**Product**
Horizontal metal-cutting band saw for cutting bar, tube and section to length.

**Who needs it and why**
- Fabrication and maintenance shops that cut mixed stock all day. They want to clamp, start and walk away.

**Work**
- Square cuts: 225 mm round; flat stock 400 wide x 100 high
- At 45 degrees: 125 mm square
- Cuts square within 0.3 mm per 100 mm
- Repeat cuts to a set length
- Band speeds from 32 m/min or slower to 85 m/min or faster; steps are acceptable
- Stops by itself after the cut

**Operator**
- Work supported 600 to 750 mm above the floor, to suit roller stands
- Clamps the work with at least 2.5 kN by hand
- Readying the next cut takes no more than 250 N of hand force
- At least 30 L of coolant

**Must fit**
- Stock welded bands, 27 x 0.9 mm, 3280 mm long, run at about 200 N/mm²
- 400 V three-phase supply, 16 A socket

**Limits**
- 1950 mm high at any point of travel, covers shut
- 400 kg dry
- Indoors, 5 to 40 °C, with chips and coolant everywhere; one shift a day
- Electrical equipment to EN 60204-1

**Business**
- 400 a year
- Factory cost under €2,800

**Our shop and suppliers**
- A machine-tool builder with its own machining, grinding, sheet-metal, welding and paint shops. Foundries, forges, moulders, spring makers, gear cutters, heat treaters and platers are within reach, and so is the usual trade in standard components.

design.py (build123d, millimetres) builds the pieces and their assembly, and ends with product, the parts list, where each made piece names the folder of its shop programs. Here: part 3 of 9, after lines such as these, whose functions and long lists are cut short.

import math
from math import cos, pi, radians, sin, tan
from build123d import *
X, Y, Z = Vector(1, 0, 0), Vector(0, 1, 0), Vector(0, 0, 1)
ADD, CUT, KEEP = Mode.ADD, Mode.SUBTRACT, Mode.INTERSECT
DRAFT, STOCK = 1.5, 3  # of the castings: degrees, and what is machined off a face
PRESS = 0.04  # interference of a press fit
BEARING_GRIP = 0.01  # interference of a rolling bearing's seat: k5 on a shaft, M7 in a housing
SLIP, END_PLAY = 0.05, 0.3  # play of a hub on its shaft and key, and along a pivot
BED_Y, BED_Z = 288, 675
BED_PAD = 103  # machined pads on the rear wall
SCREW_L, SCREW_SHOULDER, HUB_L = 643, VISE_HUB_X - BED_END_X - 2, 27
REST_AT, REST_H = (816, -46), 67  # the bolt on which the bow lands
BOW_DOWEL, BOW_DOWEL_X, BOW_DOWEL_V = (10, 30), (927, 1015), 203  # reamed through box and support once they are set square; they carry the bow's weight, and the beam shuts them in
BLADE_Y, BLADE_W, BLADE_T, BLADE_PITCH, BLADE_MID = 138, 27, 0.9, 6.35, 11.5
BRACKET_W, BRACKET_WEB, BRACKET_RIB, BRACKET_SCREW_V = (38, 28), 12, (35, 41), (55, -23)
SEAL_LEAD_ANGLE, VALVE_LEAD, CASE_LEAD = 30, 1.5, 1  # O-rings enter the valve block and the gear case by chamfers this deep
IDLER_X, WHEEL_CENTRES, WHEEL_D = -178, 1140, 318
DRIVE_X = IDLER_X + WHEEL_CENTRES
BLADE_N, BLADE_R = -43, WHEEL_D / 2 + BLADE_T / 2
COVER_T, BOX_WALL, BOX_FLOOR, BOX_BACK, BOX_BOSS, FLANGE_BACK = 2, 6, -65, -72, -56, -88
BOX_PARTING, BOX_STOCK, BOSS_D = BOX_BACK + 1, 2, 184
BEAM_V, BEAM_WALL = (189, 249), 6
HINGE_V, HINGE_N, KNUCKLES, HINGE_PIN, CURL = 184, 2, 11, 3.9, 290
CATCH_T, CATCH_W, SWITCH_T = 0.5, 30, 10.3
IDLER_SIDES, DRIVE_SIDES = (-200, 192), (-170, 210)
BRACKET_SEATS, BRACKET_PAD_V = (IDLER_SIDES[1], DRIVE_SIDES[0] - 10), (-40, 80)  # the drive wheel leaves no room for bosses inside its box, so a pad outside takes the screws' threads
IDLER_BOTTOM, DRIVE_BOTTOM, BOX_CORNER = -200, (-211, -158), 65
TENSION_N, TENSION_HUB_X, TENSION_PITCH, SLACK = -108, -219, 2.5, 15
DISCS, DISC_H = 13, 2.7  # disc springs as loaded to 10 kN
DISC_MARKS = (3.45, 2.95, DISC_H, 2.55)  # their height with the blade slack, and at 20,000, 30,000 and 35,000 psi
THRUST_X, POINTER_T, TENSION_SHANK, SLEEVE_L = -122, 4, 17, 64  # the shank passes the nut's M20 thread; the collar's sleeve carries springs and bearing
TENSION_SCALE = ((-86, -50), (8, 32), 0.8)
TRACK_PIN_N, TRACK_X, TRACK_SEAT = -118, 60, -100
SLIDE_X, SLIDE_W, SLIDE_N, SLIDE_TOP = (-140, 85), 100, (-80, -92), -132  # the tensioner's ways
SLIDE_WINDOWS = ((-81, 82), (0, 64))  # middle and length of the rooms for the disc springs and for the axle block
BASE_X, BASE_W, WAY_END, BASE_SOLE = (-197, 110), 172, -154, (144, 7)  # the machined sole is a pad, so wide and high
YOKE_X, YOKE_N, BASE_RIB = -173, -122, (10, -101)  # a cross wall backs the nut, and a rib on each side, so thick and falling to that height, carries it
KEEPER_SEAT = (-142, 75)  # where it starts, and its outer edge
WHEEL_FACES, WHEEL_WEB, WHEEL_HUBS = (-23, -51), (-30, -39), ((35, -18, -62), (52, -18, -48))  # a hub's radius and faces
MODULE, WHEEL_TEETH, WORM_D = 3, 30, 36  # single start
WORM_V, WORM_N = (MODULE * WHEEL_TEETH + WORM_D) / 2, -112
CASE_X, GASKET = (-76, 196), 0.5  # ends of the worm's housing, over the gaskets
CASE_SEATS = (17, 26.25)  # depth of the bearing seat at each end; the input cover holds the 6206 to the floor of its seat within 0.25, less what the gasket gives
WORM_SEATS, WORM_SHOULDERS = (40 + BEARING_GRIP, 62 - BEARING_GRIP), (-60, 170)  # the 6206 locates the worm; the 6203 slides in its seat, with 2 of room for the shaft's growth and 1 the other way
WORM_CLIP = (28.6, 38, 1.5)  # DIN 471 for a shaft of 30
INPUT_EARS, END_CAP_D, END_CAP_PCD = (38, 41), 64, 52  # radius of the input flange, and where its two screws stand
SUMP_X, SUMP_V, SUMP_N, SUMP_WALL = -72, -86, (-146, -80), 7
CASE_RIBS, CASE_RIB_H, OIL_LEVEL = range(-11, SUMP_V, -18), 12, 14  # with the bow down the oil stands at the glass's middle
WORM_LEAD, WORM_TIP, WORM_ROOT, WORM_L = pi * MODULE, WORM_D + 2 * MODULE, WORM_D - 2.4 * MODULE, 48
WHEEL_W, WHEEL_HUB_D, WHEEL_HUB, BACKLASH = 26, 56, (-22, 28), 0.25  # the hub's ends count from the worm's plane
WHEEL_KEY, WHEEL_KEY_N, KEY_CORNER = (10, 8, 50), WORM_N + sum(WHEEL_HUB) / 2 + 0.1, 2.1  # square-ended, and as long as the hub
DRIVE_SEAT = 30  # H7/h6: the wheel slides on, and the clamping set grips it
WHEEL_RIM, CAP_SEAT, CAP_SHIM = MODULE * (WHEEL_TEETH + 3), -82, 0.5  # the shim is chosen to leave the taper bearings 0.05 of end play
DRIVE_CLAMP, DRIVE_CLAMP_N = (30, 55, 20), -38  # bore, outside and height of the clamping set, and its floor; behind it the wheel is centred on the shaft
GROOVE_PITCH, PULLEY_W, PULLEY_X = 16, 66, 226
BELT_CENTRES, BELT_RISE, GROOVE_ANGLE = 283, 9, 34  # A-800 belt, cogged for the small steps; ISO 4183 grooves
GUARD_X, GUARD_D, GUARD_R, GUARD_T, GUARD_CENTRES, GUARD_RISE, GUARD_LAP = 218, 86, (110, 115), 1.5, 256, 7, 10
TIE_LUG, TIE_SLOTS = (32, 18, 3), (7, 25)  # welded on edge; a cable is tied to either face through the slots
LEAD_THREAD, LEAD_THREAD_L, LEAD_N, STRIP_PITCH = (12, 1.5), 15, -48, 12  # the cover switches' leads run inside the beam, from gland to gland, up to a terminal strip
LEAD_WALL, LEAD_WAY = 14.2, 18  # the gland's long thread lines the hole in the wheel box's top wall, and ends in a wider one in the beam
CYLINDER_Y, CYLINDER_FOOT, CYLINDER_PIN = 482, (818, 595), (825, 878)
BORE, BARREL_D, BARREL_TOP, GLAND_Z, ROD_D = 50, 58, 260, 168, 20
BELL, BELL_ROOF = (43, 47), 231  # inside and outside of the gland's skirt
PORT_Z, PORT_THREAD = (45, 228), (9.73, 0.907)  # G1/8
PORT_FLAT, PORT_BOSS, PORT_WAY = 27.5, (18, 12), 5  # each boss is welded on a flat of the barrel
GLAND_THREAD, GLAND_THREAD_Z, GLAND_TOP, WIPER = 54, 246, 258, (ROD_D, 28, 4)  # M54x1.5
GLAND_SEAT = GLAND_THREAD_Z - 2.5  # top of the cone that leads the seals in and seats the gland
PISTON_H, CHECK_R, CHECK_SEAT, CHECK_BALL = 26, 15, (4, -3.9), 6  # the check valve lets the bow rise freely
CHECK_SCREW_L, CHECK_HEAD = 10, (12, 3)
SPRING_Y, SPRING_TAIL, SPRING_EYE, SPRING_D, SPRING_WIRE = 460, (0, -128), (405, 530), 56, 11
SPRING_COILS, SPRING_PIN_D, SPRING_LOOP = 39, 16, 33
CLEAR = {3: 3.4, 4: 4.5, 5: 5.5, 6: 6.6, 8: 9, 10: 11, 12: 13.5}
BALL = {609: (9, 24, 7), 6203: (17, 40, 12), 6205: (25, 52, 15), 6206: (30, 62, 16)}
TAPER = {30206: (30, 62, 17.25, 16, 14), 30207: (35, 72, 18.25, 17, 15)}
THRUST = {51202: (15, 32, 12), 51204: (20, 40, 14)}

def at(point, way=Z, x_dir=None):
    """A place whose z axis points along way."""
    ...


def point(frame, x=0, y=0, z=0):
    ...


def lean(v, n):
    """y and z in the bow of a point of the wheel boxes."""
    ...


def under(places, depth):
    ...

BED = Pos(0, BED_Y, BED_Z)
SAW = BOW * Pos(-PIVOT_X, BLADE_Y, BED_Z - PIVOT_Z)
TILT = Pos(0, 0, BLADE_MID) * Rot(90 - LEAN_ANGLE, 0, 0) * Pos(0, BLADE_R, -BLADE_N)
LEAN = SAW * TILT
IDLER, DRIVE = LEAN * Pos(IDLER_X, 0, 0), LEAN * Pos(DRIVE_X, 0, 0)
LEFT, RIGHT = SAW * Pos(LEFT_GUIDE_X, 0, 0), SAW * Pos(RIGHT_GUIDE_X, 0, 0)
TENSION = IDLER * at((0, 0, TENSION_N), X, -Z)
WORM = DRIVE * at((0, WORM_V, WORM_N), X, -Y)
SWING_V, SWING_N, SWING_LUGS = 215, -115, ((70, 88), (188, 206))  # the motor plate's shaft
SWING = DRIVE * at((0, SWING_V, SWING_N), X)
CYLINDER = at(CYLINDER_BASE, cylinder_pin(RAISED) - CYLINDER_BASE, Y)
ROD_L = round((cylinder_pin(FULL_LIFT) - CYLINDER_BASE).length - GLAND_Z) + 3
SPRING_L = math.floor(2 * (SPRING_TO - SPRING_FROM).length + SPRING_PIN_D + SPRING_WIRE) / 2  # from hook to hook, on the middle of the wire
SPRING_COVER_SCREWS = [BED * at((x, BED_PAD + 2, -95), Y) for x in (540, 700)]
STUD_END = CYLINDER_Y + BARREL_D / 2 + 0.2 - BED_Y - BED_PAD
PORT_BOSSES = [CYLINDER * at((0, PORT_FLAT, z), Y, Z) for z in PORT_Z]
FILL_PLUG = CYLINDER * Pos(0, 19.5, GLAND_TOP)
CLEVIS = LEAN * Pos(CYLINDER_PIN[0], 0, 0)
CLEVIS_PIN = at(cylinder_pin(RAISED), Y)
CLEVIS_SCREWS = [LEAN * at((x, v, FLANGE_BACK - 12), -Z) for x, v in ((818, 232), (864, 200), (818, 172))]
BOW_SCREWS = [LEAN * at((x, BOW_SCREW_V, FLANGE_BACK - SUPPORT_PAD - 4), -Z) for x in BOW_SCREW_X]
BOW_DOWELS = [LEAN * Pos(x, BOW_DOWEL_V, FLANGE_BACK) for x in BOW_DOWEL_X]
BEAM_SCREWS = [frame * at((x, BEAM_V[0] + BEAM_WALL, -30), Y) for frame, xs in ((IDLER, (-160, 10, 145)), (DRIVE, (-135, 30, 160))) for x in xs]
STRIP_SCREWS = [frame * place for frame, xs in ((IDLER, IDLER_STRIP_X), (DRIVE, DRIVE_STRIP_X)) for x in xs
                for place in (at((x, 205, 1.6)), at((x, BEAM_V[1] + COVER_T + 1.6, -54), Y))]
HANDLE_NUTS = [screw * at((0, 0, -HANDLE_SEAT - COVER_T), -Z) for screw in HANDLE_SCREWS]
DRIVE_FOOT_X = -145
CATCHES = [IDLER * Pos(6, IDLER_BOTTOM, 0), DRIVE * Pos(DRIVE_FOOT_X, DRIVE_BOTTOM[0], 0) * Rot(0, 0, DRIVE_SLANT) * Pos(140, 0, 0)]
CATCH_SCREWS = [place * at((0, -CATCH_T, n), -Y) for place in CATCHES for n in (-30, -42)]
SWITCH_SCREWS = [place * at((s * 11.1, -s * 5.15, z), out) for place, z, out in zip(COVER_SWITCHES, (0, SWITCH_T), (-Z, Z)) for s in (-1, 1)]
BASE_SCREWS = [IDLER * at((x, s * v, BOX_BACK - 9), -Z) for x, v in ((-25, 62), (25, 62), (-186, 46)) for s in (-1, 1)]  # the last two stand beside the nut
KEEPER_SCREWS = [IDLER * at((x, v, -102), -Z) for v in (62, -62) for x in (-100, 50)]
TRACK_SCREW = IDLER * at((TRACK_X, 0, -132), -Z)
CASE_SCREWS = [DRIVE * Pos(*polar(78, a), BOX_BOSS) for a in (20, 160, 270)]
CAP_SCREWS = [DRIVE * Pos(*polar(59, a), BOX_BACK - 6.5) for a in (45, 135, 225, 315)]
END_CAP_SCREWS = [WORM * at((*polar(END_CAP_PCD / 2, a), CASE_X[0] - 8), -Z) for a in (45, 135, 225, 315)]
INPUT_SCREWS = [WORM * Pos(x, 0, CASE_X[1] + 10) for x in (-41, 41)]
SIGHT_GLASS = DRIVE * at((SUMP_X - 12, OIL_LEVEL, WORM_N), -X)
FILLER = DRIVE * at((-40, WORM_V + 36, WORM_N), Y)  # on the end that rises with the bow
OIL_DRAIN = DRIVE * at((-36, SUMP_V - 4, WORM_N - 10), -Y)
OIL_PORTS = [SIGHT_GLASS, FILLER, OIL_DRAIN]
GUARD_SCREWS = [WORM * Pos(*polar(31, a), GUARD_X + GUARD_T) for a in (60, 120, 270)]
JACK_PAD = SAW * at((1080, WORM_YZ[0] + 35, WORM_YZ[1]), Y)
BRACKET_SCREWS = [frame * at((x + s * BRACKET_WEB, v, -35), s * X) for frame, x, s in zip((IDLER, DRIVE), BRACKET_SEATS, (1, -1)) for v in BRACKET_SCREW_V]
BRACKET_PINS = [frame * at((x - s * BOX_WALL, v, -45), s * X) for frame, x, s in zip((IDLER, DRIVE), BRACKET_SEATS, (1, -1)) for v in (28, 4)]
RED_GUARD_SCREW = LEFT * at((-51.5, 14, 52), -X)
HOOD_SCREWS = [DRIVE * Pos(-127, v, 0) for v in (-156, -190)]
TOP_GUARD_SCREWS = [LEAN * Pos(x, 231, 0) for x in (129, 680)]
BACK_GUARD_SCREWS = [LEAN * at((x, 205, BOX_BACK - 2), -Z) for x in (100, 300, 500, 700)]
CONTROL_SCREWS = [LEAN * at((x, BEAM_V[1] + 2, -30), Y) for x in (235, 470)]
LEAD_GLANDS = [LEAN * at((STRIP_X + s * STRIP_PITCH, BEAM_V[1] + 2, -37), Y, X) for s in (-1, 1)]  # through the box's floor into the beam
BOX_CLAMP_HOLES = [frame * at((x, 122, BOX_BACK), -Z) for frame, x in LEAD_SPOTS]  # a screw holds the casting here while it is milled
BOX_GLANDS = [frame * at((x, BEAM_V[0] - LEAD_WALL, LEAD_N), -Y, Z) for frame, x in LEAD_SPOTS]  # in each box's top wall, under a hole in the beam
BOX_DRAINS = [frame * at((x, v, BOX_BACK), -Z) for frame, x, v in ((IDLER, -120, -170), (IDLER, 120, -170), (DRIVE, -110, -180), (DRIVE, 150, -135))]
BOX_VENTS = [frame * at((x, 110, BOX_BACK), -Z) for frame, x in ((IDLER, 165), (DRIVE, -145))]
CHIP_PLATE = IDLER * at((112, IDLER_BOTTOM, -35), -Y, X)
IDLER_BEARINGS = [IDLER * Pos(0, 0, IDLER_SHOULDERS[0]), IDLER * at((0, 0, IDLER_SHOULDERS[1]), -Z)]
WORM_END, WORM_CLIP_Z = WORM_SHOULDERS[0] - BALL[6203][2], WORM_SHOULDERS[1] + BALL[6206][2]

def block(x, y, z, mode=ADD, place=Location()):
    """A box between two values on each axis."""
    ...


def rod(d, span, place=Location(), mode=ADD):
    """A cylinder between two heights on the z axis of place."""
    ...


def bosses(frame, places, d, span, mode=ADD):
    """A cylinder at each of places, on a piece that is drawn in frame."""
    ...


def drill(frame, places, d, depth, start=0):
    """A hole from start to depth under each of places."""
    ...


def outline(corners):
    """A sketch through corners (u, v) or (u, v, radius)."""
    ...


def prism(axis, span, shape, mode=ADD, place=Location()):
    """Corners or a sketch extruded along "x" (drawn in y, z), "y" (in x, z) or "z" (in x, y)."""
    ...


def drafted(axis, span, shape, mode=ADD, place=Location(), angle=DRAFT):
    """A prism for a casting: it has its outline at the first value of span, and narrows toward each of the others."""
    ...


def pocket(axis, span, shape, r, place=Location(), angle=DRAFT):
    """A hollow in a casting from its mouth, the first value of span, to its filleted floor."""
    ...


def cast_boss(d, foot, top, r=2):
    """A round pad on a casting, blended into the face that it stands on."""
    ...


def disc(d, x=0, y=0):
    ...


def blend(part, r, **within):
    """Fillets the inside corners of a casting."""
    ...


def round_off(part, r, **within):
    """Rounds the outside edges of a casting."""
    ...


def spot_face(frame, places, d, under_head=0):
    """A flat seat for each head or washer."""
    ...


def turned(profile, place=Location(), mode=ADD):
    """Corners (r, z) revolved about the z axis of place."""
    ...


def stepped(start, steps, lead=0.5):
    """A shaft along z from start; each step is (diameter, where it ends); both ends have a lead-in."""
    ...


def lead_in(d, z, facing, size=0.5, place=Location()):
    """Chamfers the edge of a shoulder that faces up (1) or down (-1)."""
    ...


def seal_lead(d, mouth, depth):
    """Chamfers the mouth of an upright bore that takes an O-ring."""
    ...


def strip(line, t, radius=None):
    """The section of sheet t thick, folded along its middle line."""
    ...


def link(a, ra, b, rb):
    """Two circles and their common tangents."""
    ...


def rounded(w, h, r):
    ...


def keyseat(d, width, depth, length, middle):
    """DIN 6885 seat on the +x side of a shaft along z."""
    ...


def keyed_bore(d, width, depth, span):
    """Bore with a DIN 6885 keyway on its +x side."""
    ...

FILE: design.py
def make_balance_spring():
    """The coils, and a loop at each end: one goes through the adjuster's eye, the other round the pin."""
    loop = SPRING_LOOP
    with BuildPart() as spring:
        rod(SPRING_D, (loop - 5, SPRING_L - loop + 5))
        Hole(SPRING_D / 2 - SPRING_WIRE)
        with Locations(*[at((0, 0, z), Y, X) for z in (loop / 2, SPRING_L - loop / 2)]):
            Torus(loop / 2, SPRING_WIRE / 2)
        rod(2 * SPRING_D, (0, SPRING_L), mode=KEEP)  # its length counts to the middle of the loops' wire
    return spring.part


def make_spring_cover():
    with BuildPart() as cover:
        prism("x", (500, 760), strip([(BED_PAD + 1, -83), (BED_PAD + 1, -114), (202, -114), (202, -150)], 2))
        drill(BED, SPRING_COVER_SCREWS, CLEAR[6], 2)
    return cover.part


def make_cylinder_stud():
    with BuildPart() as stud:
        stepped(-24, [(16, -3), (13, 0), (28, STUD_END - BARREL_D - 0.4), (19.95, STUD_END)])
        for s in (-1, 1):
            block((s * 12, s * 15), (-14, 14), (0, 18), CUT)
        rod(8, (STUD_END - 22, STUD_END), mode=CUT)
    return stud.part


def make_cylinder_foot(eye=True):
    with BuildPart() as foot:
        stepped(-20, [(BARREL_D, 20), (BORE, 30)], 1.5)
        if eye:
            rod(20, (-30, 30), at((0, 0, 0), X), CUT)
    return foot.part


def make_cylinder_tube():
    with BuildPart() as tube:
        turned([(BORE / 2, 20), (BARREL_D / 2, 20), (BARREL_D / 2, BARREL_TOP), (GLAND_THREAD / 2, BARREL_TOP), (GLAND_THREAD / 2, GLAND_SEAT),
                (BORE / 2 + 1.2, GLAND_SEAT), (BORE / 2, GLAND_SEAT - 3)])
        for z in PORT_Z:
            block((-15, 15), (PORT_FLAT, BARREL_D), (z - 11, z + 11), CUT)
        drill(CYLINDER, PORT_BOSSES, PORT_WAY, 6)
    return tube.part


def make_tie_lug():
    length, width, t = TIE_LUG
    with BuildPart() as lug:
        prism("z", (-t / 2, t / 2), [(0, -width / 2), (length, -width / 2, 4), (length, width / 2, 4), (0, width / 2)])
        for x in TIE_SLOTS:
            prism("z", (-t / 2, t / 2), rounded(4, 10, 1.5), CUT, Pos(x, 0))
    return lug.part


def make_cylinder_gland():
    """Its skirt dips into the oil and traps the air that makes room for the rod: 52 mL with the bow right up, 22 mL with it down.
    The oil returns outside the skirt, so neither the hose nor the check valve ever draws air."""
    with BuildPart() as gland:
        stepped(GLAND_Z, [(BELL[1], BELL_ROOF + 1), (BORE - 0.05, 236), (46, 239.5), (BORE - 0.05, GLAND_THREAD_Z), (GLAND_THREAD, GLAND_TOP)])
        turned([(BORE / 2 - 0.2, GLAND_SEAT - 3.5), (BORE / 2 + 1, GLAND_SEAT - 0.5), (BORE / 2 + 1, GLAND_THREAD_Z), (BORE / 2 - 0.2, GLAND_THREAD_Z)])
        rod(ROD_D, (GLAND_Z, GLAND_TOP), mode=CUT)
        rod(BELL[0], (GLAND_Z, BELL_ROOF), mode=CUT)
        rod(ROD_D + 4, (246, 249.5), mode=CUT)
        rod(WIPER[1], (GLAND_TOP - WIPER[2], GLAND_TOP), mode=CUT)
        drill(CYLINDER, [FILL_PLUG], 8, 10)
        drill(CYLINDER, [FILL_PLUG], 3, GLAND_TOP - BELL_ROOF)
        for x in (-20, 20):
            rod(4, (GLAND_TOP - 5, GLAND_TOP), Pos(x, 0), CUT)  # for a pin spanner
    return gland.part


def make_piston():
    with BuildPart() as piston:
        stepped(-PISTON_H, [(BORE - 0.1, -14.75), (46, -11.25), (BORE - 0.1, 0)], 1)
        rod(12, (-22, 0), mode=CUT)
        for d, top in ((CHECK_SEAT[0], 0), (6.8, CHECK_SEAT[1]), (8, CHECK_SCREW_L + 3 - PISTON_H)):
            rod(d, (-PISTON_H, top), Pos(CHECK_R, 0), CUT)
    return piston.part


def make_check_screw():
    """Its head is tightened against the piston, with thread lock. Its stem guides the spring and limits the ball's lift; the oil passes along its flats."""
    with BuildPart() as screw:
        stepped(-CHECK_SCREW_L - CHECK_HEAD[1], [(CHECK_HEAD[0], -CHECK_SCREW_L), (6.2, 2 - CHECK_SCREW_L), (8, 0), (4, 4.9)])
        block((-7, 7), (-2.5, 2.5), (-15, 5), KEEP)
    return screw.part


def make_piston_rod(eye=True):
    with BuildPart() as piston_rod:
        stepped(-18, [(12, -3), (9.4, 0), (ROD_D - 0.05, ROD_L + 13)], 1)
        if eye:
            rod(12.1, (-10, 10), at((0, 0, ROD_L), X), CUT)
    return piston_rod.part


def cylinder_bracket_casting():
    y, z, plate, sole = CYLINDER_Y - BLADE_Y, CYLINDER_PIN[1] - BED_Z, FLANGE_BACK - 12, FLANGE_BACK + STOCK
    leg = [lean(218, FLANGE_BACK), (y - 12, z + 32), (y + 24, z + 32, 3), (y + 24, z - 16, 3), (y - 24, z - 16, 3), (y - 24, z + 18, 6), lean(191, FLANGE_BACK)]
    web = [lean(BEAM_V[1] - 2, FLANGE_BACK), (y + 20, z + 31), (y - 12, z + 20), lean(205, FLANGE_BACK)]
    with BuildPart() as bracket:
        drafted("z", (sole, plate), [(-25, 158, 5), (55, 158, 5), (55, BEAM_V[1], 5), (-25, BEAM_V[1], 5)])
        for section, left in ((leg, -22), (web, 9)):  # an angle in section
            with BuildPart():
                prism("x", (-30, 30), section, place=TILT.inverse())
                drafted("z", (sole, -250), [(left, 100), (24, 100), (24, 300), (left, 300)], KEEP, angle=1)
        blend(bracket, 2)
    return bracket.part


def make_cylinder_bracket():
    fork = TILT.inverse() * Pos(0, CYLINDER_Y - BLADE_Y, CYLINDER_PIN[1] - BED_Z)
    with BuildPart() as bracket:
        add(cylinder_bracket_casting())
        block((-30, 30), (-10.5, 10.5), (-16, 18), CUT, fork)
        bosses(CLEVIS, [CLEVIS_PIN], 12, (-24, 24), CUT)
        drill(CLEVIS, CLEVIS_SCREWS, CLEAR[8], 12)
        split(bisect_by=Plane.XY.offset(FLANGE_BACK), keep=Keep.BOTTOM)
    return bracket.part


# Bow

def idler_outline(inset, top):
    left, right, bottom = IDLER_SIDES[0] + inset, IDLER_SIDES[1] - inset, IDLER_BOTTOM + inset
    return [(left, top), (left, bottom, BOX_CORNER - inset), (right - 28, bottom), (right - 28, -92, 25), (right, -55, 25), (right, top)]


def drive_outline(inset, top):
    left, right = DRIVE_SIDES[0] + inset, DRIVE_SIDES[1] - inset
    return [(left, top), (left, -80, 15), (DRIVE_FOOT_X + inset, -120, 15), (DRIVE_FOOT_X + inset, DRIVE_BOTTOM[0] + inset), (right, DRIVE_BOTTOM[1] + inset, 45 - inset), (right, top)]


def wheel_box(shape, sides, flange, switch_x):
    """What the two castings share: the pan, its boss, and the angle that takes the beam."""
    rim = BOX_STOCK - COVER_T
    with BuildPart() as box:
        drafted("z", (BOX_PARTING, rim), shape(-STOCK, BEAM_V[0] + STOCK), angle=1)
        with BuildPart(mode=CUT) as room:
            drafted("z", (rim, BOX_FLOOR), shape(BOX_WALL, BEAM_V[0] - 13), angle=1)
            round_off(room, 3, z=(BOX_FLOOR - 1, -10))
        with BuildPart():
            prism("x", (-220, 220), [(136, BOX_PARTING), (158, flange), (260, flange), (260, BOX_BACK + BOX_STOCK), (136, BOX_BACK + BOX_STOCK)])
            drafted("z", (BOX_PARTING, BOX_FLOOR, flange), [(sides[0], 130), (sides[1], 130), (sides[1], BEAM_V[1]), (sides[0], BEAM_V[1])], KEEP)
        blend(box, 3, x=(-100, 100), y=(BEAM_V[0], BEAM_V[0] + 5))
        cast_boss(BOSS_D, BOX_FLOOR, BOX_BOSS + BOX_STOCK, 4)
        drafted("z", (BOX_FLOOR, rim), rounded(8, 50, 2), place=Pos(switch_x, 120), angle=1)  # pad for the cover switch
        blend(box, 3, y=(90, 150), z=(BOX_FLOOR - 1, 0))
    return box.part


def blade_way(x, v):
    drafted("z", (1, BOX_FLOOR + 4), [(x[a], v[b]) for a, b in ((0, 0), (1, 0), (1, 1), (0, 1))], CUT, angle=1)


def box_pockets(k):
    """Outline and floor of what is milled from the open side: the cover switch's seat, and in the drive box the room of the brush hood."""
    x = (IDLER_SIDES[0] + BOX_WALL + 12, DRIVE_SIDES[1] - BOX_WALL - 12)[k]
    return [([(u + x, v + 122, r) for u, v, r in rounded(24, 70, 6)], -32), *[([(-180, -225, 6), (-100, -225, 6), (-100, -130, 6), (-180, -130, 6)], -COVER_T - 2.5)] * k]


def box_threads(k):
    """Places, size and depth of the tapped holes."""
    own = ([(BASE_SCREWS, 10, 27), ([CHIP_PLATE], 6, 8)], [(BOW_SCREWS, 12, 36), (CLEVIS_SCREWS, 8, 28)])[k]
    return [(BEAM_SCREWS[3 * k:3 * k + 3], 10, BEAM_WALL + 15), (CATCH_SCREWS[2 * k:2 * k + 2], 4, 10), ([screw * at((0, 0, -20), -Z) for screw in SWITCH_SCREWS[2 * k:2 * k + 2]], 3, 10), (BRACKET_SCREWS[2 * k:2 * k + 2], 10, 36), *own]


def machine_box(frame, k):
    """The rim, the beam's seat, the pockets and the holes."""
    split(bisect_by=Plane.XY.offset(-COVER_T), keep=Keep.BOTTOM)
    block((-220, 220), (BEAM_V[0], 260), (BOX_BACK, 0), CUT)
    rod(WHEEL_D + 12, (BOX_BOSS, 0), mode=CUT)  # faces the boss and clears the wheel's flange
    for corners, floor in box_pockets(k):
        prism("z", (floor, 0), corners, CUT)
    for places, d, depth in box_threads(k):
        drill(frame, places, d, depth)
    drill(frame, [BOX_CLAMP_HOLES[k], BOX_VENTS[k], *BOX_DRAINS[2 * k:2 * k + 2]], 8, 10)
    drill(frame, [BOX_GLANDS[k]], LEAD_THREAD[0], LEAD_WALL + 1, -1)
    drill(frame, under(BRACKET_PINS[2 * k:2 * k + 2], -BOX_WALL), 6, 18)


def idler_box_casting():
    right = IDLER_SIDES[1]
    with BuildPart() as box:
        drafted("z", (BOX_PARTING, BOX_PARTING + 13), strip([(-193, -135), (-160, -238), (-35, -238), (-12, -194)], 12, 14), angle=3)  # lifting loop
        fillet([e for e in box.faces().sort_by(Axis.Z)[-1].edges() if e.length > 12], 4)
        add(wheel_box(idler_outline, IDLER_SIDES, FLANGE_BACK, IDLER_SIDES[0] + BOX_WALL))
        for v in ((147, BEAM_V[0] - 13.5), (IDLER_BOTTOM + BOX_WALL + 0.5, -134)):
            blade_way((145, right + 10), v)
        for v in BRACKET_SCREW_V:
            drafted("z", (BOX_FLOOR, -8), rounded(10, 28, 2), place=Pos(right - 8, v), angle=1)
        drafted("z", (BOX_FLOOR, -24), rounded(12, 7, 2), place=Pos(right - 8, 116), angle=1)  # rib
        for screw in BASE_SCREWS[4:]:
            drafted("z", (BOX_FLOOR, BOX_BOSS), rounded(24, 24, 4), place=Pos(*tuple(point(IDLER.inverse() * screw))[:2]), angle=1)
        drafted("z", (BOX_PARTING, BOX_BACK - BOX_STOCK), [(-197, -76, 5), (112, -76, 5), (112, 76, 5), (-197, 76, 5)])  # pad for the slide base
        blend(box, 2.5, y=(-80, 80))
        drafted("z", (BOX_PARTING, BOX_BOSS + BOX_STOCK, BOX_BACK - BOX_STOCK), rounded(140, 76, 16), CUT, Pos(-15, 0), -DRAFT)
        for x in (-95, 85):
            pocket("z", (FLANGE_BACK, FLANGE_BACK + 10), rounded(170, 72, 8), 4, Pos(x, 203), 5)
    return box.part


def make_idler_box():
    with BuildPart() as box:
        add(idler_box_casting())
        machine_box(IDLER, 0)
        block((-220, 220), (-100, 100), (BOX_BACK - STOCK, BOX_BACK), CUT)
        block((IDLER_SIDES[1], 220), (-260, 260), (-100, 0), CUT)  # seat of the rail bracket
        prism("z", (-52, 0), [(-22, -225), (220, -225), (220, IDLER_BOTTOM), (-22, IDLER_BOTTOM, 10)], CUT)  # seat of the catch and the chip plate
    return box.part


def bracket_pad(stock):
    """The drive box's side where the rail bracket stands, from its foot upward."""
    (low, high), wall, seat = BRACKET_PAD_V, DRIVE_SIDES[0] - stock, BRACKET_SEATS[1] - stock
    return [(wall, low - 12, 11), (seat, low), (seat, high), (wall, high + 12, 11)]


def drive_box_casting():
    left, lug, flange = DRIVE_SIDES[0], REST_AT[1] + BED_Y - BLADE_Y, FLANGE_BACK - BOX_STOCK
    with BuildPart() as box:
        add(wheel_box(drive_outline, DRIVE_SIDES, flange, DRIVE_SIDES[1] - BOX_WALL))
        for v in ((147, BEAM_V[0] - 13.5), (-199, -130)):
            blade_way((left - 10, -128), v)
        drafted("z", (BOX_FLOOR, -8), rounded(10, 28, 2), place=Pos(left + 8, BRACKET_SCREW_V[0]), angle=1)
        cast_boss(BOSS_D - 4, BOX_PARTING, BOX_BACK - BOX_STOCK)  # pad for the gear case
        drafted("z", (BOX_PARTING, BOX_BOSS + BOX_STOCK, BOX_BACK - BOX_STOCK), disc(88 - 2 * STOCK), CUT, angle=-DRAFT)
        for x, wide in ((145, 70), (-66, 24)):
            pocket("z", (flange, FLANGE_BACK + 10), rounded(wide, 40, 5), 3, Pos(x, 220), 5)
        for x in SWING_LUGS:
            with BuildPart():
                prism("x", (60, 220), [(SWING_V - 26, FLANGE_BACK), (SWING_V - 20, SWING_N - 20, 12), (SWING_V + 22, SWING_N - 20, 12), (SWING_V + 30, FLANGE_BACK)])
                drafted("z", (FLANGE_BACK, -140), [(x[0] - STOCK, 150), (x[1] + STOCK, 150), (x[1] + STOCK, 260), (x[0] - STOCK, 260)], KEEP, angle=1)
        with BuildPart():  # lands on the rest bolt
            prism("x", (-170, -120), [lean(-72, BOX_BACK + 2), (lug - 24, REST_H), (lug + 14, REST_H), lean(10, BOX_BACK + 2)], place=TILT.inverse())
            drafted("z", (BOX_FLOOR, -120), rounded(30, 200, 3), KEEP, Pos(REST_AT[0] - DRIVE_X, 0))
        blend(box, 3, x=(left, -120), y=(-80, 80))
        blend(box, 3, x=(60, 100), y=(180, 250), z=(flange - 1, flange + 1))
        drafted("z", (BOX_PARTING, BOX_STOCK - COVER_T), [(left, BRACKET_PAD_V[0] - 16), *bracket_pad(STOCK)[1:3], (left, BRACKET_PAD_V[1] + 16)], angle=1)
    return box.part


def flange_spans():
    """Where the back of the drive box's flange is milled, beside and between its lugs."""
    return (-220, SWING_LUGS[0][0]), (SWING_LUGS[0][1], SWING_LUGS[1][0]), (SWING_LUGS[1][1], 260)


def make_drive_box():
    with BuildPart() as box:
        add(drive_box_casting())
        rod(BOSS_D + 4, (BOX_BACK - STOCK, BOX_BACK), mode=CUT)
        machine_box(DRIVE, 1)
        for x in flange_spans():
            block(x, (130, 260), (-140, FLANGE_BACK), CUT)
        prism("z", (-100, 0), [(-220, -260), (DRIVE_SIDES[0], -260), *bracket_pad(0), (DRIVE_SIDES[0], 260), (-220, 260)], CUT)  # seat of the rail bracket
        block((-250, 250), (-5, 0), (-100, 0), CUT, DRIVE.inverse() * CATCHES[1])
        rod(88, (BOX_BACK, BOX_BOSS), mode=CUT)
        bosses(DRIVE, [SWING], 16, (60, 210), CUT)
        drill(DRIVE, CASE_SCREWS, CLEAR[12], 16)
        bosses(DRIVE, BOW_DOWELS, BOW_DOWEL[0], (0, BOX_BACK - FLANGE_BACK), CUT)
    return box.part


def make_beam():
    span, middle = (IDLER_X + IDLER_SIDES[0] + 3, DRIVE_X + DRIVE_SIDES[1] - 3), Pos(0, sum(BEAM_V) / 2, (BOX_BACK - COVER_T) / 2)
    with BuildPart() as beam:
        prism("x", span, rounded(60, 70, BEAM_WALL + 2), place=middle)
        prism("x", span, rounded(60 - 2 * BEAM_WALL, 70 - 2 * BEAM_WALL, 2), CUT, middle)
        drill(LEAN, BEAM_SCREWS, CLEAR[10], BEAM_WALL)
        drill(LEAN, BEAM_SCREWS, 18, -40, -60)  # the key reaches the screws through these
        drill(LEAN, STRIP_SCREWS + TOP_GUARD_SCREWS + BACK_GUARD_SCREWS + CONTROL_SCREWS, 6, 12)
        drill(LEAN, BOX_GLANDS, LEAD_WAY, LEAD_WALL + 2 * BEAM_WALL)
        drill(LEAN, LEAD_GLANDS, LEAD_THREAD[0], 12)
    return beam.part


def knuckles(sides, first, toward):
    """Every other curl of a hinge, each on a tab that runs toward its leaf."""
    pitch = (sides[1] - sides[0]) / KNUCKLES
    for k in range(first, KNUCKLES, 2):
        span = (sides[0] + k * pitch + 0.25, sides[0] + (k + 1) * pitch - 0.25)
        block(span, (HINGE_V, HINGE_V + 6 * toward), (-COVER_T, 0))
        section = Plane.XZ.offset(-HINGE_V) * outline([(span[0], -COVER_T), (span[1], -COVER_T), (span[1], 0), (span[0], 0)])
        revolve(section, Axis((0, HINGE_V, HINGE_N), -toward * X), CURL)


def make_hinge_strip(frame, sides):
    top = BEAM_V[1] + COVER_T / 2
    with BuildPart() as leaf:
        prism("x", sides, strip([(BEAM_V[0], -COVER_T / 2), (top, -COVER_T / 2), (top, BOX_BACK - 4)], COVER_T))
        knuckles(sides, 1, 1)
        drill(frame, STRIP_SCREWS, CLEAR[6], 4)
    return leaf.part


def make_idler_cover():
    with BuildPart() as cover:
        prism("z", (-COVER_T, 0), idler_outline(0, HINGE_V - 5))
        block((IDLER_SIDES[1] - 1, 200), (-100, 120), (-COVER_T, 0), CUT)  # passes the rail bracket
        knuckles(IDLER_SIDES, 0, -1)
        drill(IDLER, HANDLE_NUTS[:2], CLEAR[6], COVER_T)
    return cover.part


def make_drive_cover():
    with BuildPart() as cover:
        prism("z", (-COVER_T, 0), drive_outline(0, HINGE_V - 5))
        block((-200, DRIVE_SIDES[0] + 1), (-100, 120), (-COVER_T, 0), CUT)  # passes the rail bracket
        knuckles(DRIVE_SIDES, 0, -1)
        drill(DRIVE, HANDLE_NUTS[2:] + HOOD_SCREWS, CLEAR[6], COVER_T)
    return cover.part


def make_pin(d, length):
    with BuildPart() as pin:
        stepped(0, [(d, length)])
    return pin.part


def make_cover_catch():
    with BuildPart() as catch:
        prism("x", (-CATCH_W / 2, CATCH_W / 2), strip([(-CATCH_T / 2, -49), (-CATCH_T / 2, 0.6), (2, 3.8), (-3, 10)], CATCH_T, 4 * CATCH_T))
        drill(CATCHES[0], CATCH_SCREWS[:2], CLEAR[4], 1)
    return catch.part


def make_chip_plate():
    with BuildPart() as plate:
        prism("z", (0, 2), rounded(30, 24, 2))
        rod(CLEAR[6], (0, 2), mode=CUT)
    return plate.part

def make_brush_hood():
    under_cover, (left, right), toe = -COVER_T - 1, (-183, -105), (-38, -122)
    knee = lean(-226, under_cover)
    front, length = at((0, *knee), Vector(0, *toe) - Vector(0, *knee), X), math.dist(knee, toe)
    with BuildPart() as hood:
        prism("x", (left + 3.5, right - 3.5), strip([lean(-142, under_cover), knee, toe], 2))
        block((-190, -137), (-172, -130), (-10, 0), CUT, TILT)
        prism("z", (5, length), strip([(left, -6), (left, 0), (right, 0), (right, -6)], 2), place=front)
        for x, tip in ((left, (-41, -29)), (right, (-14, -8))):
            prism("x", (x - 1, x + 1), [(-3, 0), (*tip, 1), (-23, length), (-3, length)], place=front)
        drill(SAW * Pos(DRIVE_X, 0, 0), HOOD_SCREWS, CLEAR[6], 6)
    return hood.part


def make_top_guard():
    with BuildPart() as guard:
        block((IDLER_X + IDLER_SIDES[1] + 4, DRIVE_X + DRIVE_SIDES[0] - 4), (120, 220), (-2, 0))
        bosses(LEAN, TOP_GUARD_SCREWS, 26, (-2, 0))
        drill(LEAN, TOP_GUARD_SCREWS, CLEAR[6], 2)
        rod(7, (-2, 0), Pos(32, 132), CUT)
    return guard.part


def make_back_guard():
    with BuildPart() as guard:
        prism("x", (IDLER_X + IDLER_SIDES[1] + 4, DRIVE_X + DRIVE_SIDES[0] - 4), strip([(220, BOX_BACK - 1), (158, BOX_BACK - 1), (121, -14), (121, -4)], 2))
        drill(LEAN, BACK_GUARD_SCREWS, CLEAR[6], 2)
    return guard.part


def make_sliding_guard():
    with BuildPart() as guard:
        prism("x", (-332, -54), strip([(-138, -7.25), (-186, -7.25), (-186, -58)], 1.5))
        prism("y", (-160, -138), strip([(-60, -7.25), (-50.75, -7.25), (-50.75, -12)], 1.5))
        prism("x", (-51.5, -50), [(-160, -12), (-138, -12), (-128, -24), (-110, -24, 3), (-110, -40, 3), (-134, -40)])
        drill(LEFT * TILT, [RED_GUARD_SCREW], CLEAR[6], 2)
    return guard.part


# Wheels and tensioner

def wheel_casting(hub, front, back):
    """Rim, hub and a web with six holes, parted in the middle of the web."""
    r, (top, bottom), (upper, lower), middle = WHEEL_D / 2, WHEEL_FACES, WHEEL_WEB, sum(WHEEL_WEB) / 2
    with BuildPart() as wheel:
        turned([(0, front + STOCK), (hub, front + STOCK), (hub + 1, upper, 3), (r - 17, upper, 3), (r - 14, top + STOCK), (r + 6.5, top + STOCK), (r + 7, middle),
                (r + STOCK, bottom - STOCK), (r - 12, bottom - STOCK), (r - 14, lower, 3), (hub + 1, lower, 3), (hub, back - STOCK), (0, back - STOCK)])
        for place in PolarLocations(89, 6, -7).local_locations:
            turned([(0, upper), (29.2, upper), (29, middle), (29.2, lower), (0, lower)], place, CUT)
    return wheel.part


def wheel_outside(hub, front, back):
    """What the lathe leaves: the hub's faces, the tread, and the flange for the blade's back. The teeth overhang the tread."""
    r, (top, bottom), flange = WHEEL_D / 2, WHEEL_FACES, BLADE_N + BLADE_W / 2
    return [(0, front), (hub + 15, front), (hub + 15, top), (r + 4, top), (r + 4, flange), (r, flange), (r, bottom), (hub + 15, bottom), (hub + 15, back), (0, back)]


def make_idler_wheel():
    with BuildPart() as wheel:
        add(wheel_casting(*WHEEL_HUBS[0]))
        turned(wheel_outside(*WHEEL_HUBS[0]), mode=KEEP)
        rod(46, WHEEL_HUBS[0][1:], mode=CUT)
        bosses(IDLER, IDLER_BEARINGS, BALL[6205][1] - BEARING_GRIP, (0, 16), CUT)  # 6205 seats
    return wheel.part


def make_drive_wheel():
    with BuildPart() as wheel:
        add(wheel_casting(*WHEEL_HUBS[1]))
        turned(wheel_outside(*WHEEL_HUBS[1]), mode=KEEP)
        rod(DRIVE_CLAMP[0], WHEEL_HUBS[1][1:], mode=CUT)
        rod(DRIVE_CLAMP[1], (DRIVE_CLAMP_N, WHEEL_HUBS[1][1]), mode=CUT)  # seat of the clamping set
    return wheel.part


def make_idler_axle():
    with BuildPart() as axle:
        stepped(-102, [(25 + PRESS, -66), (32, WHEEL_HUBS[0][2]), (25, -19.5)])
        rod(10, (-45, -19), mode=CUT)
    return axle.part


def make_ring(bore, outside, height):
    with BuildPart() as ring:
        rod(outside, (0, height))
        rod(bore, (0, height), mode=CUT)
    return ring.part


def slide_way(inset=0):
    return [(x, s * (SLIDE_W / 2 - inset), 8) for x, s in ((WAY_END + inset, -1), (SLIDE_X[1] + SLACK - inset, -1), (SLIDE_X[1] + SLACK - inset, 1), (WAY_END + inset, 1))]


def keeper_seats():
    start, half = KEEPER_SEAT
    return [(start, -half, 11), (BASE_X[1] + 15, -half), (BASE_X[1] + 15, half), (start, half, 11)]


def slide_base_casting():
    sole, top, (left, right), half = BOX_BACK - BASE_SOLE[1], SLIDE_N[1] - STOCK, BASE_X, BASE_W / 2
    inner, past = half - BASE_RIB[0], right + 20
    with BuildPart() as base:
        drafted("z", (sole, YOKE_N), [(left, -half, 5), (right, -half), (right, half), (left, half, 5)])
        prism("y", (-half, half), [(left, sole), (right, sole), (right, BASE_RIB[1]), (20, BASE_RIB[1], 60), (-100, YOKE_N, 60), (YOKE_X + 1, YOKE_N, 3), (YOKE_X, top, 4), (left, top)], KEEP)
        with BuildPart():  # the tension screw's nut
            prism("x", (left, WAY_END), [(-30, sole), (-23, TENSION_N - 23, 20), (23, TENSION_N - 23, 20), (30, sole)])
            drafted("z", (sole, -140), [(left, -40), (WAY_END - 2, -40), (WAY_END - 2, 40), (left, 40)], KEEP)
        drafted("z", (sole, BOX_BACK + STOCK), [(x, s * BASE_SOLE[0] / 2) for x, s in ((left, -1), (right, -1), (right, 1), (left, 1))])
        blend(base, 3)
        pocket("z", (YOKE_N, top), [(WAY_END + STOCK, -inner, 16), (past, -inner, 5), (past, inner, 5), (WAY_END + STOCK, inner, 16)], 3)
        drafted("z", (top - 3, SLIDE_N[0] - STOCK), slide_way(STOCK + 1), CUT)
        drafted("z", (SLIDE_N[0] - STOCK, BOX_BACK + STOCK), rounded(220, 70, 8), CUT, Pos(-25, 0))
        blend(base, 3, x=(WAY_END, right - 5), y=(-SLIDE_W / 2, SLIDE_W / 2), z=(SLIDE_N[0] - STOCK - 1, SLIDE_N[0] - STOCK + 1))
    return base.part


def make_slide_base():
    with BuildPart() as base:
        add(slide_base_casting())
        split(bisect_by=Plane.XY.offset(BOX_BACK), keep=Keep.BOTTOM)
        block((BASE_X[1] - 1, BASE_X[1] + 5), (-BASE_W / 2, BASE_W / 2), (BOX_BACK - BASE_SOLE[1], BOX_BACK), CUT)
        prism("z", (SLIDE_N[1], YOKE_N), keeper_seats(), CUT)
        prism("z", (SLIDE_N[0], SLIDE_TOP), slide_way(), CUT)
        bosses(IDLER, [TENSION], 20, (BASE_X[0], WAY_END), CUT)  # M20, left-hand
        drill(IDLER, BASE_SCREWS, CLEAR[10], 9)
        drill(IDLER, BASE_SCREWS, 17.5, 0, -18)
        drill(IDLER, KEEPER_SCREWS, 10, 30)
        for screw in KEEPER_SCREWS:  # drilled seats for the screws that hold it while the sole is faced
            turned([(0, 0), (8, 0), (8, -5), (0, -9.8)], Pos(*point(IDLER.inverse() * screw)) * Pos(0, 0, 30), CUT)
    return base.part


def tension_slide_casting():
    sole, (left, right), half = SLIDE_N[0] + STOCK, SLIDE_X, SLIDE_W / 2 + STOCK
    with BuildPart() as slide:
        drafted("z", (sole, SLIDE_N[1] - STOCK), [(left - STOCK, -half, 12), (right + STOCK, -half, 12), (right + STOCK, half, 12), (left - STOCK, half, 12)])
        drafted("z", (sole, SLIDE_TOP), [(left, -37, 5), (right - 4, -37, 5), (right - 4, 37, 5), (left, 37, 5)])
        drafted("z", (SLIDE_TOP, TRACK_SEAT - STOCK), [(10, -24), (right, -24), (right, 24), (10, 24)], CUT)  # the walls run on beside the axle block's tail
        blend(slide, 3)
        for x, length in SLIDE_WINDOWS:
            drafted("z", (SLIDE_TOP, sole), rounded(length - 4, 48, 6), CUT, Pos(x, 0))
    return slide.part


def make_tension_slide():
    with BuildPart() as slide:
        add(tension_slide_casting())
        prism("z", (SLIDE_TOP, SLIDE_N[0]), rounded(SLIDE_X[1] - SLIDE_X[0], SLIDE_W - 0.1, 10), KEEP, Pos(sum(SLIDE_X) / 2, 0))
        for s in (-1, 1):
            block(SLIDE_X, (s * 38, s * SLIDE_W), (SLIDE_N[1] + 0.05, SLIDE_TOP), CUT)  # runs under the keepers
        for x, length in SLIDE_WINDOWS:
            prism("z", (SLIDE_TOP, SLIDE_N[0]), rounded(length, 52, 6), CUT, Pos(x, 0))
        block((0, SLIDE_X[1]), (-26, 26), (SLIDE_TOP, TRACK_SEAT), CUT)
        bosses(IDLER, [TENSION], 20, (SLIDE_X[0], THRUST_X), CUT)
        rod(12, (-42, 42), at((0, 0, TRACK_PIN_N), Y), CUT)
        drill(IDLER, [TRACK_SCREW], 10, 52)
    return slide.part


def make_keeper():
    with BuildPart() as keeper:
        block((-105, 105), (39, 74), (-102, -92))
        drill(IDLER * Pos(-25, 0, 0), KEEPER_SCREWS[:2], CLEAR[10], 10)
    return keeper.part


def make_axle_block():
    with BuildPart() as axle_block:
        prism("y", (-25.95, 25.95), [(-24, -66), (24, -66), (24, -116), (75, -116), (75, SLIDE_TOP), (-24, SLIDE_TOP)])
        rod(25, (-104, -66), mode=CUT)
        rod(12.1, (-26, 26), at((0, 0, TRACK_PIN_N), Y), CUT)
        drill(IDLER, [TRACK_SCREW], 11.5, 16)
    return axle_block.part


def make_tension_screw():
    with BuildPart() as screw:
        stepped(-166, [(16, -152.6), (13.7, -150.1), (TENSION_SHANK - 0.1, -70), (16.4, -66), (20, 0), (15, HUB_L)])
        keyseat(15, 5, 3, 16, 14)
    return screw.part


def tension_ticks():
    return [THRUST_X + THRUST[51204][2] + DISCS * high for high in DISC_MARKS]


def make_tension_scale():
    """The pointer ring travels along it as the disc springs give; it is read through a hole of the idler wheel."""
    x, v, t = TENSION_SCALE
    with BuildPart() as rule:
        block(x, v, (0, t))
        for tick in tension_ticks():
            block((tick - 0.15, tick + 0.15), (v[0] + 1, v[0] + 9), (t - 0.3, t), CUT)
    return rule.part


def make_spring_collar():
    with BuildPart() as collar:
        stepped(-SLEEVE_L, [(20 - SLIP, 0), (40, 14)])
        rod(TENSION_SHANK, (-SLEEVE_L, 0), mode=CUT)
        for s in (-1, 1):
            block((s * 16, s * 21), (-20, 20), (5, 14), CUT)
        rod(16, (0, 14), mode=CUT)
    return collar.part


# Drive

def eared(r, reach):
    """A round flange with an ear for a screw on each side."""
    return link((0, 0), r, (reach, 0), 9) + link((0, 0), r, (-reach, 0), 9)


def sump_outline(inset):
    return [(-20, 30 - inset), (SUMP_X + inset, 30 - inset, 4), (SUMP_X + inset, SUMP_V + inset, 4), (-14 - inset / 2, SUMP_V + inset, 8), (30 - inset, -50 + inset / 2)]


def gear_case_casting():
    worm, (left, right), top, (back, front) = DRIVE.inverse() * WORM, CASE_X, BOX_BACK + STOCK, SUMP_N
    ribs = [(SUMP_X - h, v + dv, 2.5) for v in CASE_RIBS for h, dv in ((0, 3), (CASE_RIB_H, 3), (CASE_RIB_H, -3), (0, -3))][:-1]
    with BuildPart() as oil_room:
        prism("z", (back + SUMP_WALL, -97), sump_outline(SUMP_WALL))
        round_off(oil_room, 3, z=(back, back + SUMP_WALL + 1))
        round_off(oil_room, 3, z=(-98, -96))
        rod(84, (back, -134), mode=CUT)
        turned([(0, top), (50, top), (50, -93), (55, -97), (55, -134, 3), (28, -134), (27, -156, 3), (0, -156)])
    with BuildPart() as case:
        turned([(0, top), (65, top), (63, -141, 6), (0, -141)], Rot(0, 0, -90))
        turned([(0, left), (30.5, left), (30.5, right - 36, 3), (37.5, right - 36, 2), (37.5, right), (0, right)], worm)
        blend(case, 3)
        prism("z", (right - 20, right + 2), eared(*INPUT_EARS), place=worm)
        bosses(DRIVE, [FILLER], 28, (-12, 2))
        for within in (dict(y=(WORM_V + 20, WORM_V + 40)), dict(x=(right - 21, right - 19))):
            blend(case, 3, **{"x": (left, 0), **within})
        with BuildPart() as sump:
            prism("z", SUMP_N, [*sump_outline(0)[:2], *ribs, *sump_outline(0)[3:]])
            round_off(sump, 2, z=(back - 1, back + 1))
        rod(END_CAP_D + 2, (left - 2, left + 16), worm)
        for port, foot in ((SIGHT_GLASS, -12), (OIL_DRAIN, -4)):
            turned([(0, foot - 1), (18, foot - 1), (18, foot), (14, foot, 3), (14, 2), (0, 2)], DRIVE.inverse() * port)
        bosses(DRIVE, [JACK_PAD], 32, (-12, 0))
        turned([(0, top), (90, top), (90, -88, 2), (64.5, -88, 3), (63, -100), (0, -100)], Rot(0, 0, -90))  # flange
        turned([(0, -140), (47, -140), (47, -141), (42, -141, 3), (40, -162, 4), (0, -162)])  # boss of the rear bearing
        bosses(DRIVE, CASE_SCREWS, 23, (-43, -30))
        add(oil_room.part, mode=CUT)
        rod(48, (left + 20, right + 2), worm, CUT)
        rod(34, (left - 12, right), worm, CUT)
    return case.part


def case_bores():
    """Diameter and floor of the seats for the cap's flange, its spigot and the 30206."""
    return (132, CAP_SEAT - CAP_SHIM), (104, -89), (TAPER[30206][1] - BEARING_GRIP, -153.25)


def make_gear_case():
    with BuildPart() as case:
        add(gear_case_casting())
        split(bisect_by=Plane.XY.offset(BOX_BACK), keep=Keep.BOTTOM)
        block((CASE_X[1] - GASKET, 210), (0, 120), (-160, -70), CUT)
        rod(END_CAP_D + 3, (CASE_X[0] - 12, CASE_X[0] + GASKET), DRIVE.inverse() * WORM, CUT)
        for d, floor in case_bores():
            rod(d, (floor, BOX_BACK), mode=CUT)
        (_, mouth), (spigot, _), _ = case_bores()
        seal_lead(spigot, (0, 0, mouth), CASE_LEAD)
        bosses(DRIVE, [WORM], WORM_SEATS[0], (CASE_X[0], CASE_X[0] + CASE_SEATS[0]), CUT)
        bosses(DRIVE, [WORM], WORM_SEATS[1], (CASE_X[1] - CASE_SEATS[1], CASE_X[1]), CUT)
        spot_face(DRIVE, OIL_PORTS, 24)
        for places, d, depth in ((CASE_SCREWS, 12, 36), (CAP_SCREWS, 6, 14.5), (END_CAP_SCREWS, 6, 21), (INPUT_SCREWS, 6, 25), (OIL_PORTS, 16, 24)):
            drill(DRIVE, places, d, depth)
    return case.part


def make_output_cap():
    seat = (TAPER[30207][1] - BEARING_GRIP) / 2
    with BuildPart() as cap:
        turned([(26, -51), (43, -51), (43.95, -52), (43.95, BOX_BACK - 1), (65.9, BOX_BACK - 1), (65.9, CAP_SEAT), (51.95, CAP_SEAT), (51.95, -83.2), (50.5, -83.2), (50.5, -85.8), (51.95, -85.8),
                (51.95, -87), (51, -88), (seat, -88), (seat, -62), (31, -62), (31, -60), (20, -60), (20, -58), (26, -58)])  # seats of the 30207 and of the 35 x 52 x 7 seal
        drill(DRIVE, CAP_SCREWS, CLEAR[6], 4)
        drill(DRIVE, CAP_SCREWS, 11, 0, -7)
    return cap.part


def make_cap_shim():
    with BuildPart() as shim:
        rod(131, (CAP_SEAT - CAP_SHIM, CAP_SEAT))
        rod(105, (CAP_SEAT - CAP_SHIM, CAP_SEAT), mode=CUT)
        drill(DRIVE, CAP_SCREWS, CLEAR[6], 6)
    return shim.part


def make_gasket(k):
    with BuildPart() as gasket:
        prism("z", (0, GASKET), eared(*INPUT_EARS) if k else disc(END_CAP_D))
        Hole(BALL[(6203, 6206)[k]][1] / 2 + 0.25)
        with PolarLocations(INPUT_EARS[1], 2) if k else PolarLocations(END_CAP_PCD / 2, 4, 45):
            Hole(CLEAR[6] / 2)
    return gasket.part


def worm_end_cap_casting():
    with BuildPart() as cap:
        drafted("z", (4, -10), disc(END_CAP_D))
        turned([(0, -14), (15, -14, 2), (17, -10), (0, -10)])
        blend(cap, 3)
    return cap.part


def make_worm_end_cap():
    with BuildPart() as cap:
        add(worm_end_cap_casting())
        turned([(0, -14), (40, -14), (40, 0), (19.95, 0), (19.95, 2), (16, 2), (16, -2), (0, -2)], mode=KEEP)
        drill(WORM * Pos(0, 0, CASE_X[0]), END_CAP_SCREWS, CLEAR[6], 8)
        spot_face(WORM * Pos(0, 0, CASE_X[0]), END_CAP_SCREWS, 13)
    return cap.part


def input_cover_casting():
    with BuildPart() as cover:
        drafted("z", (-2, GUARD_X - CASE_X[1] + 2), eared(*INPUT_EARS))
        drafted("z", (-2, -12), disc(67))
        blend(cover, 3)
    return cover.part


def make_input_cover():
    frame, thick = WORM * Pos(0, 0, CASE_X[1]), GUARD_X - CASE_X[1]
    with BuildPart() as cover:
        add(input_cover_casting())
        turned([(55, 0), (30.95, 0), (30.95, -10), (26, -10), (26, -3), (14, -3), (14, thick - 7), (20, thick - 7), (20, thick), (55, thick)], mode=KEEP)  # seat of the 25 x 40 x 7 seal
        drill(frame, INPUT_SCREWS, CLEAR[6], 10)
        drill(frame, INPUT_SCREWS, 11, 0, -12)
        drill(frame, GUARD_SCREWS, 6, 17)
    return cover.part


def worm_gap(d):
    """Width of the worm's groove at a diameter."""
    return WORM_LEAD / 2 + (d - WORM_D) * tan(radians(20))


def worm_blank():
    with BuildPart() as shaft:
        stepped(WORM_END, [(17 + BEARING_GRIP, WORM_SHOULDERS[0]), (24, -WORM_L / 2), (WORM_TIP, WORM_L / 2), (27, 155), (36, WORM_SHOULDERS[1]), (30 + BEARING_GRIP, WORM_CLIP_Z),
                           (WORM_CLIP[0], WORM_CLIP_Z + WORM_CLIP[2] + 0.1), (30 + BEARING_GRIP, WORM_CLIP_Z + 4), (25, PULLEY_X), (17, PULLEY_X + PULLEY_W)])
    return shaft.part


def make_worm_shaft():
    gap = Plane.XZ * outline([(d / 2, s * worm_gap(d) / 2) for d, s in ((WORM_ROOT, -1), (WORM_TIP + 2, -1), (WORM_TIP + 2, 1), (WORM_ROOT, 1))])
    groove = Solid.sweep(gap.face(), Wire([Edge.make_helix(WORM_LEAD, WORM_LEAD, WORM_D / 2)]), is_frenet=True)
    with BuildPart() as shaft:
        add(worm_blank())
        for k in range(-4, 3):
            add(Pos(0, 0, (k + 0.75) * WORM_LEAD) * Rot(0, 0, 90) * groove, mode=CUT)
        keyseat(17, 5, 3, 50, PULLEY_X + PULLEY_W / 2)
    return shaft.part


def worm_wheel_blank():
    """The throat wraps the worm's root."""
    with BuildPart() as wheel:
        Cylinder(WHEEL_RIM / 2, WHEEL_W)
        Torus(WORM_V, WORM_D / 2 - MODULE, mode=CUT)
        rod(WHEEL_HUB_D, WHEEL_HUB)
        Hole(36 / 2)
    return wheel.part


def wheel_flank(z, side):
    """The root's corner, then the flank that the worm's thread generates at a height z of the wheel."""
    pitch, rise, tip = WORM_D / 2, WORM_LEAD / (2 * pi), math.sqrt((WORM_D / 2 + 1.2 * MODULE) ** 2 - z ** 2)
    flank = []
    for u in [tip + (WORM_V - WHEEL_RIM / 2 - 0.5 - tip) * k / 6 for k in range(7)]:
        r = math.hypot(u, z)
        x = side * (WORM_LEAD - worm_gap(2 * r) + BACKLASH) / 2 - rise * math.atan2(z, u)
        slope = rise * z / r ** 2 - side * tan(radians(20)) * u / r
        contact = (pitch - u) / slope
        flank.append(Vector(contact, WORM_V - u, z).rotate(Axis.Z, math.degrees((contact - x) / (WORM_V - pitch))))
    return [Vector(flank[0].X, flank[0].Y).normalized() * (WORM_V - tip) + Z * z] + flank


def make_worm_wheel():
    sections = []
    for k in range(-3, 4):
        left, right = (wheel_flank(k * (WHEEL_W + 1) / 6, side) for side in (-1, 1))
        with BuildLine() as gap:
            Spline(*left[1:])
            Line(left[-1], right[-1])
            Spline(*right[:0:-1])
            Polyline(right[1], right[0], left[0], left[1])
        sections.append(gap.wire())
    with BuildPart() as wheel:
        add(worm_wheel_blank())
        with PolarLocations(0, WHEEL_TEETH):
            add(Solid.make_loft(sections), mode=CUT)
        keyed_bore(36, 10, 3.3, WHEEL_HUB)
    return wheel.part


def make_output_shaft():
    with BuildPart() as shaft:
        stepped(-153, [(30 + BEARING_GRIP, WORM_N + WHEEL_HUB[0] + 0.5), (36 - SLIP, WORM_N + WHEEL_HUB[1]), (44, -80.25), (35 + BEARING_GRIP, -61), (35 - SLIP, -48), (DRIVE_SEAT, -18.5)])
        lead_in(36 - SLIP, WORM_N + WHEEL_HUB[0] + 0.5, -1)
        prism("x", (13, 24), rounded(WHEEL_KEY[0], WHEEL_KEY[2] + 2 * KEY_CORNER, KEY_CORNER), CUT, Pos(0, 0, WHEEL_KEY_N))  # DIN 6885 seat
    return shaft.part


def belt_half_width(depth):
    """Of an A section, at a depth under its back."""
    return 6.5 - depth * tan(radians(GROOVE_ANGLE / 2))


def make_pulley(steps, bore, key, key_depth, screw_z):
    profile = [(0, 0)]
    for k, d in enumerate(steps):
        r, z = d / 2 + 3.3, 9 + k * GROOVE_PITCH
        profile += [(r, z - 8 - (k == 0)), (r, z - 6.5), (r - 12, z - belt_half_width(12)), (r - 12, z + belt_half_width(12)), (r, z + 6.5), (r, z + 8 + (k == 3))]
    with BuildPart() as pulley:
        turned(profile + [(0, PULLEY_W)])
        keyed_bore(bore, key, key_depth, (0, PULLEY_W))
        rod(8, (0, 70), at((0, 0, screw_z), -X), CUT)
    return pulley.part
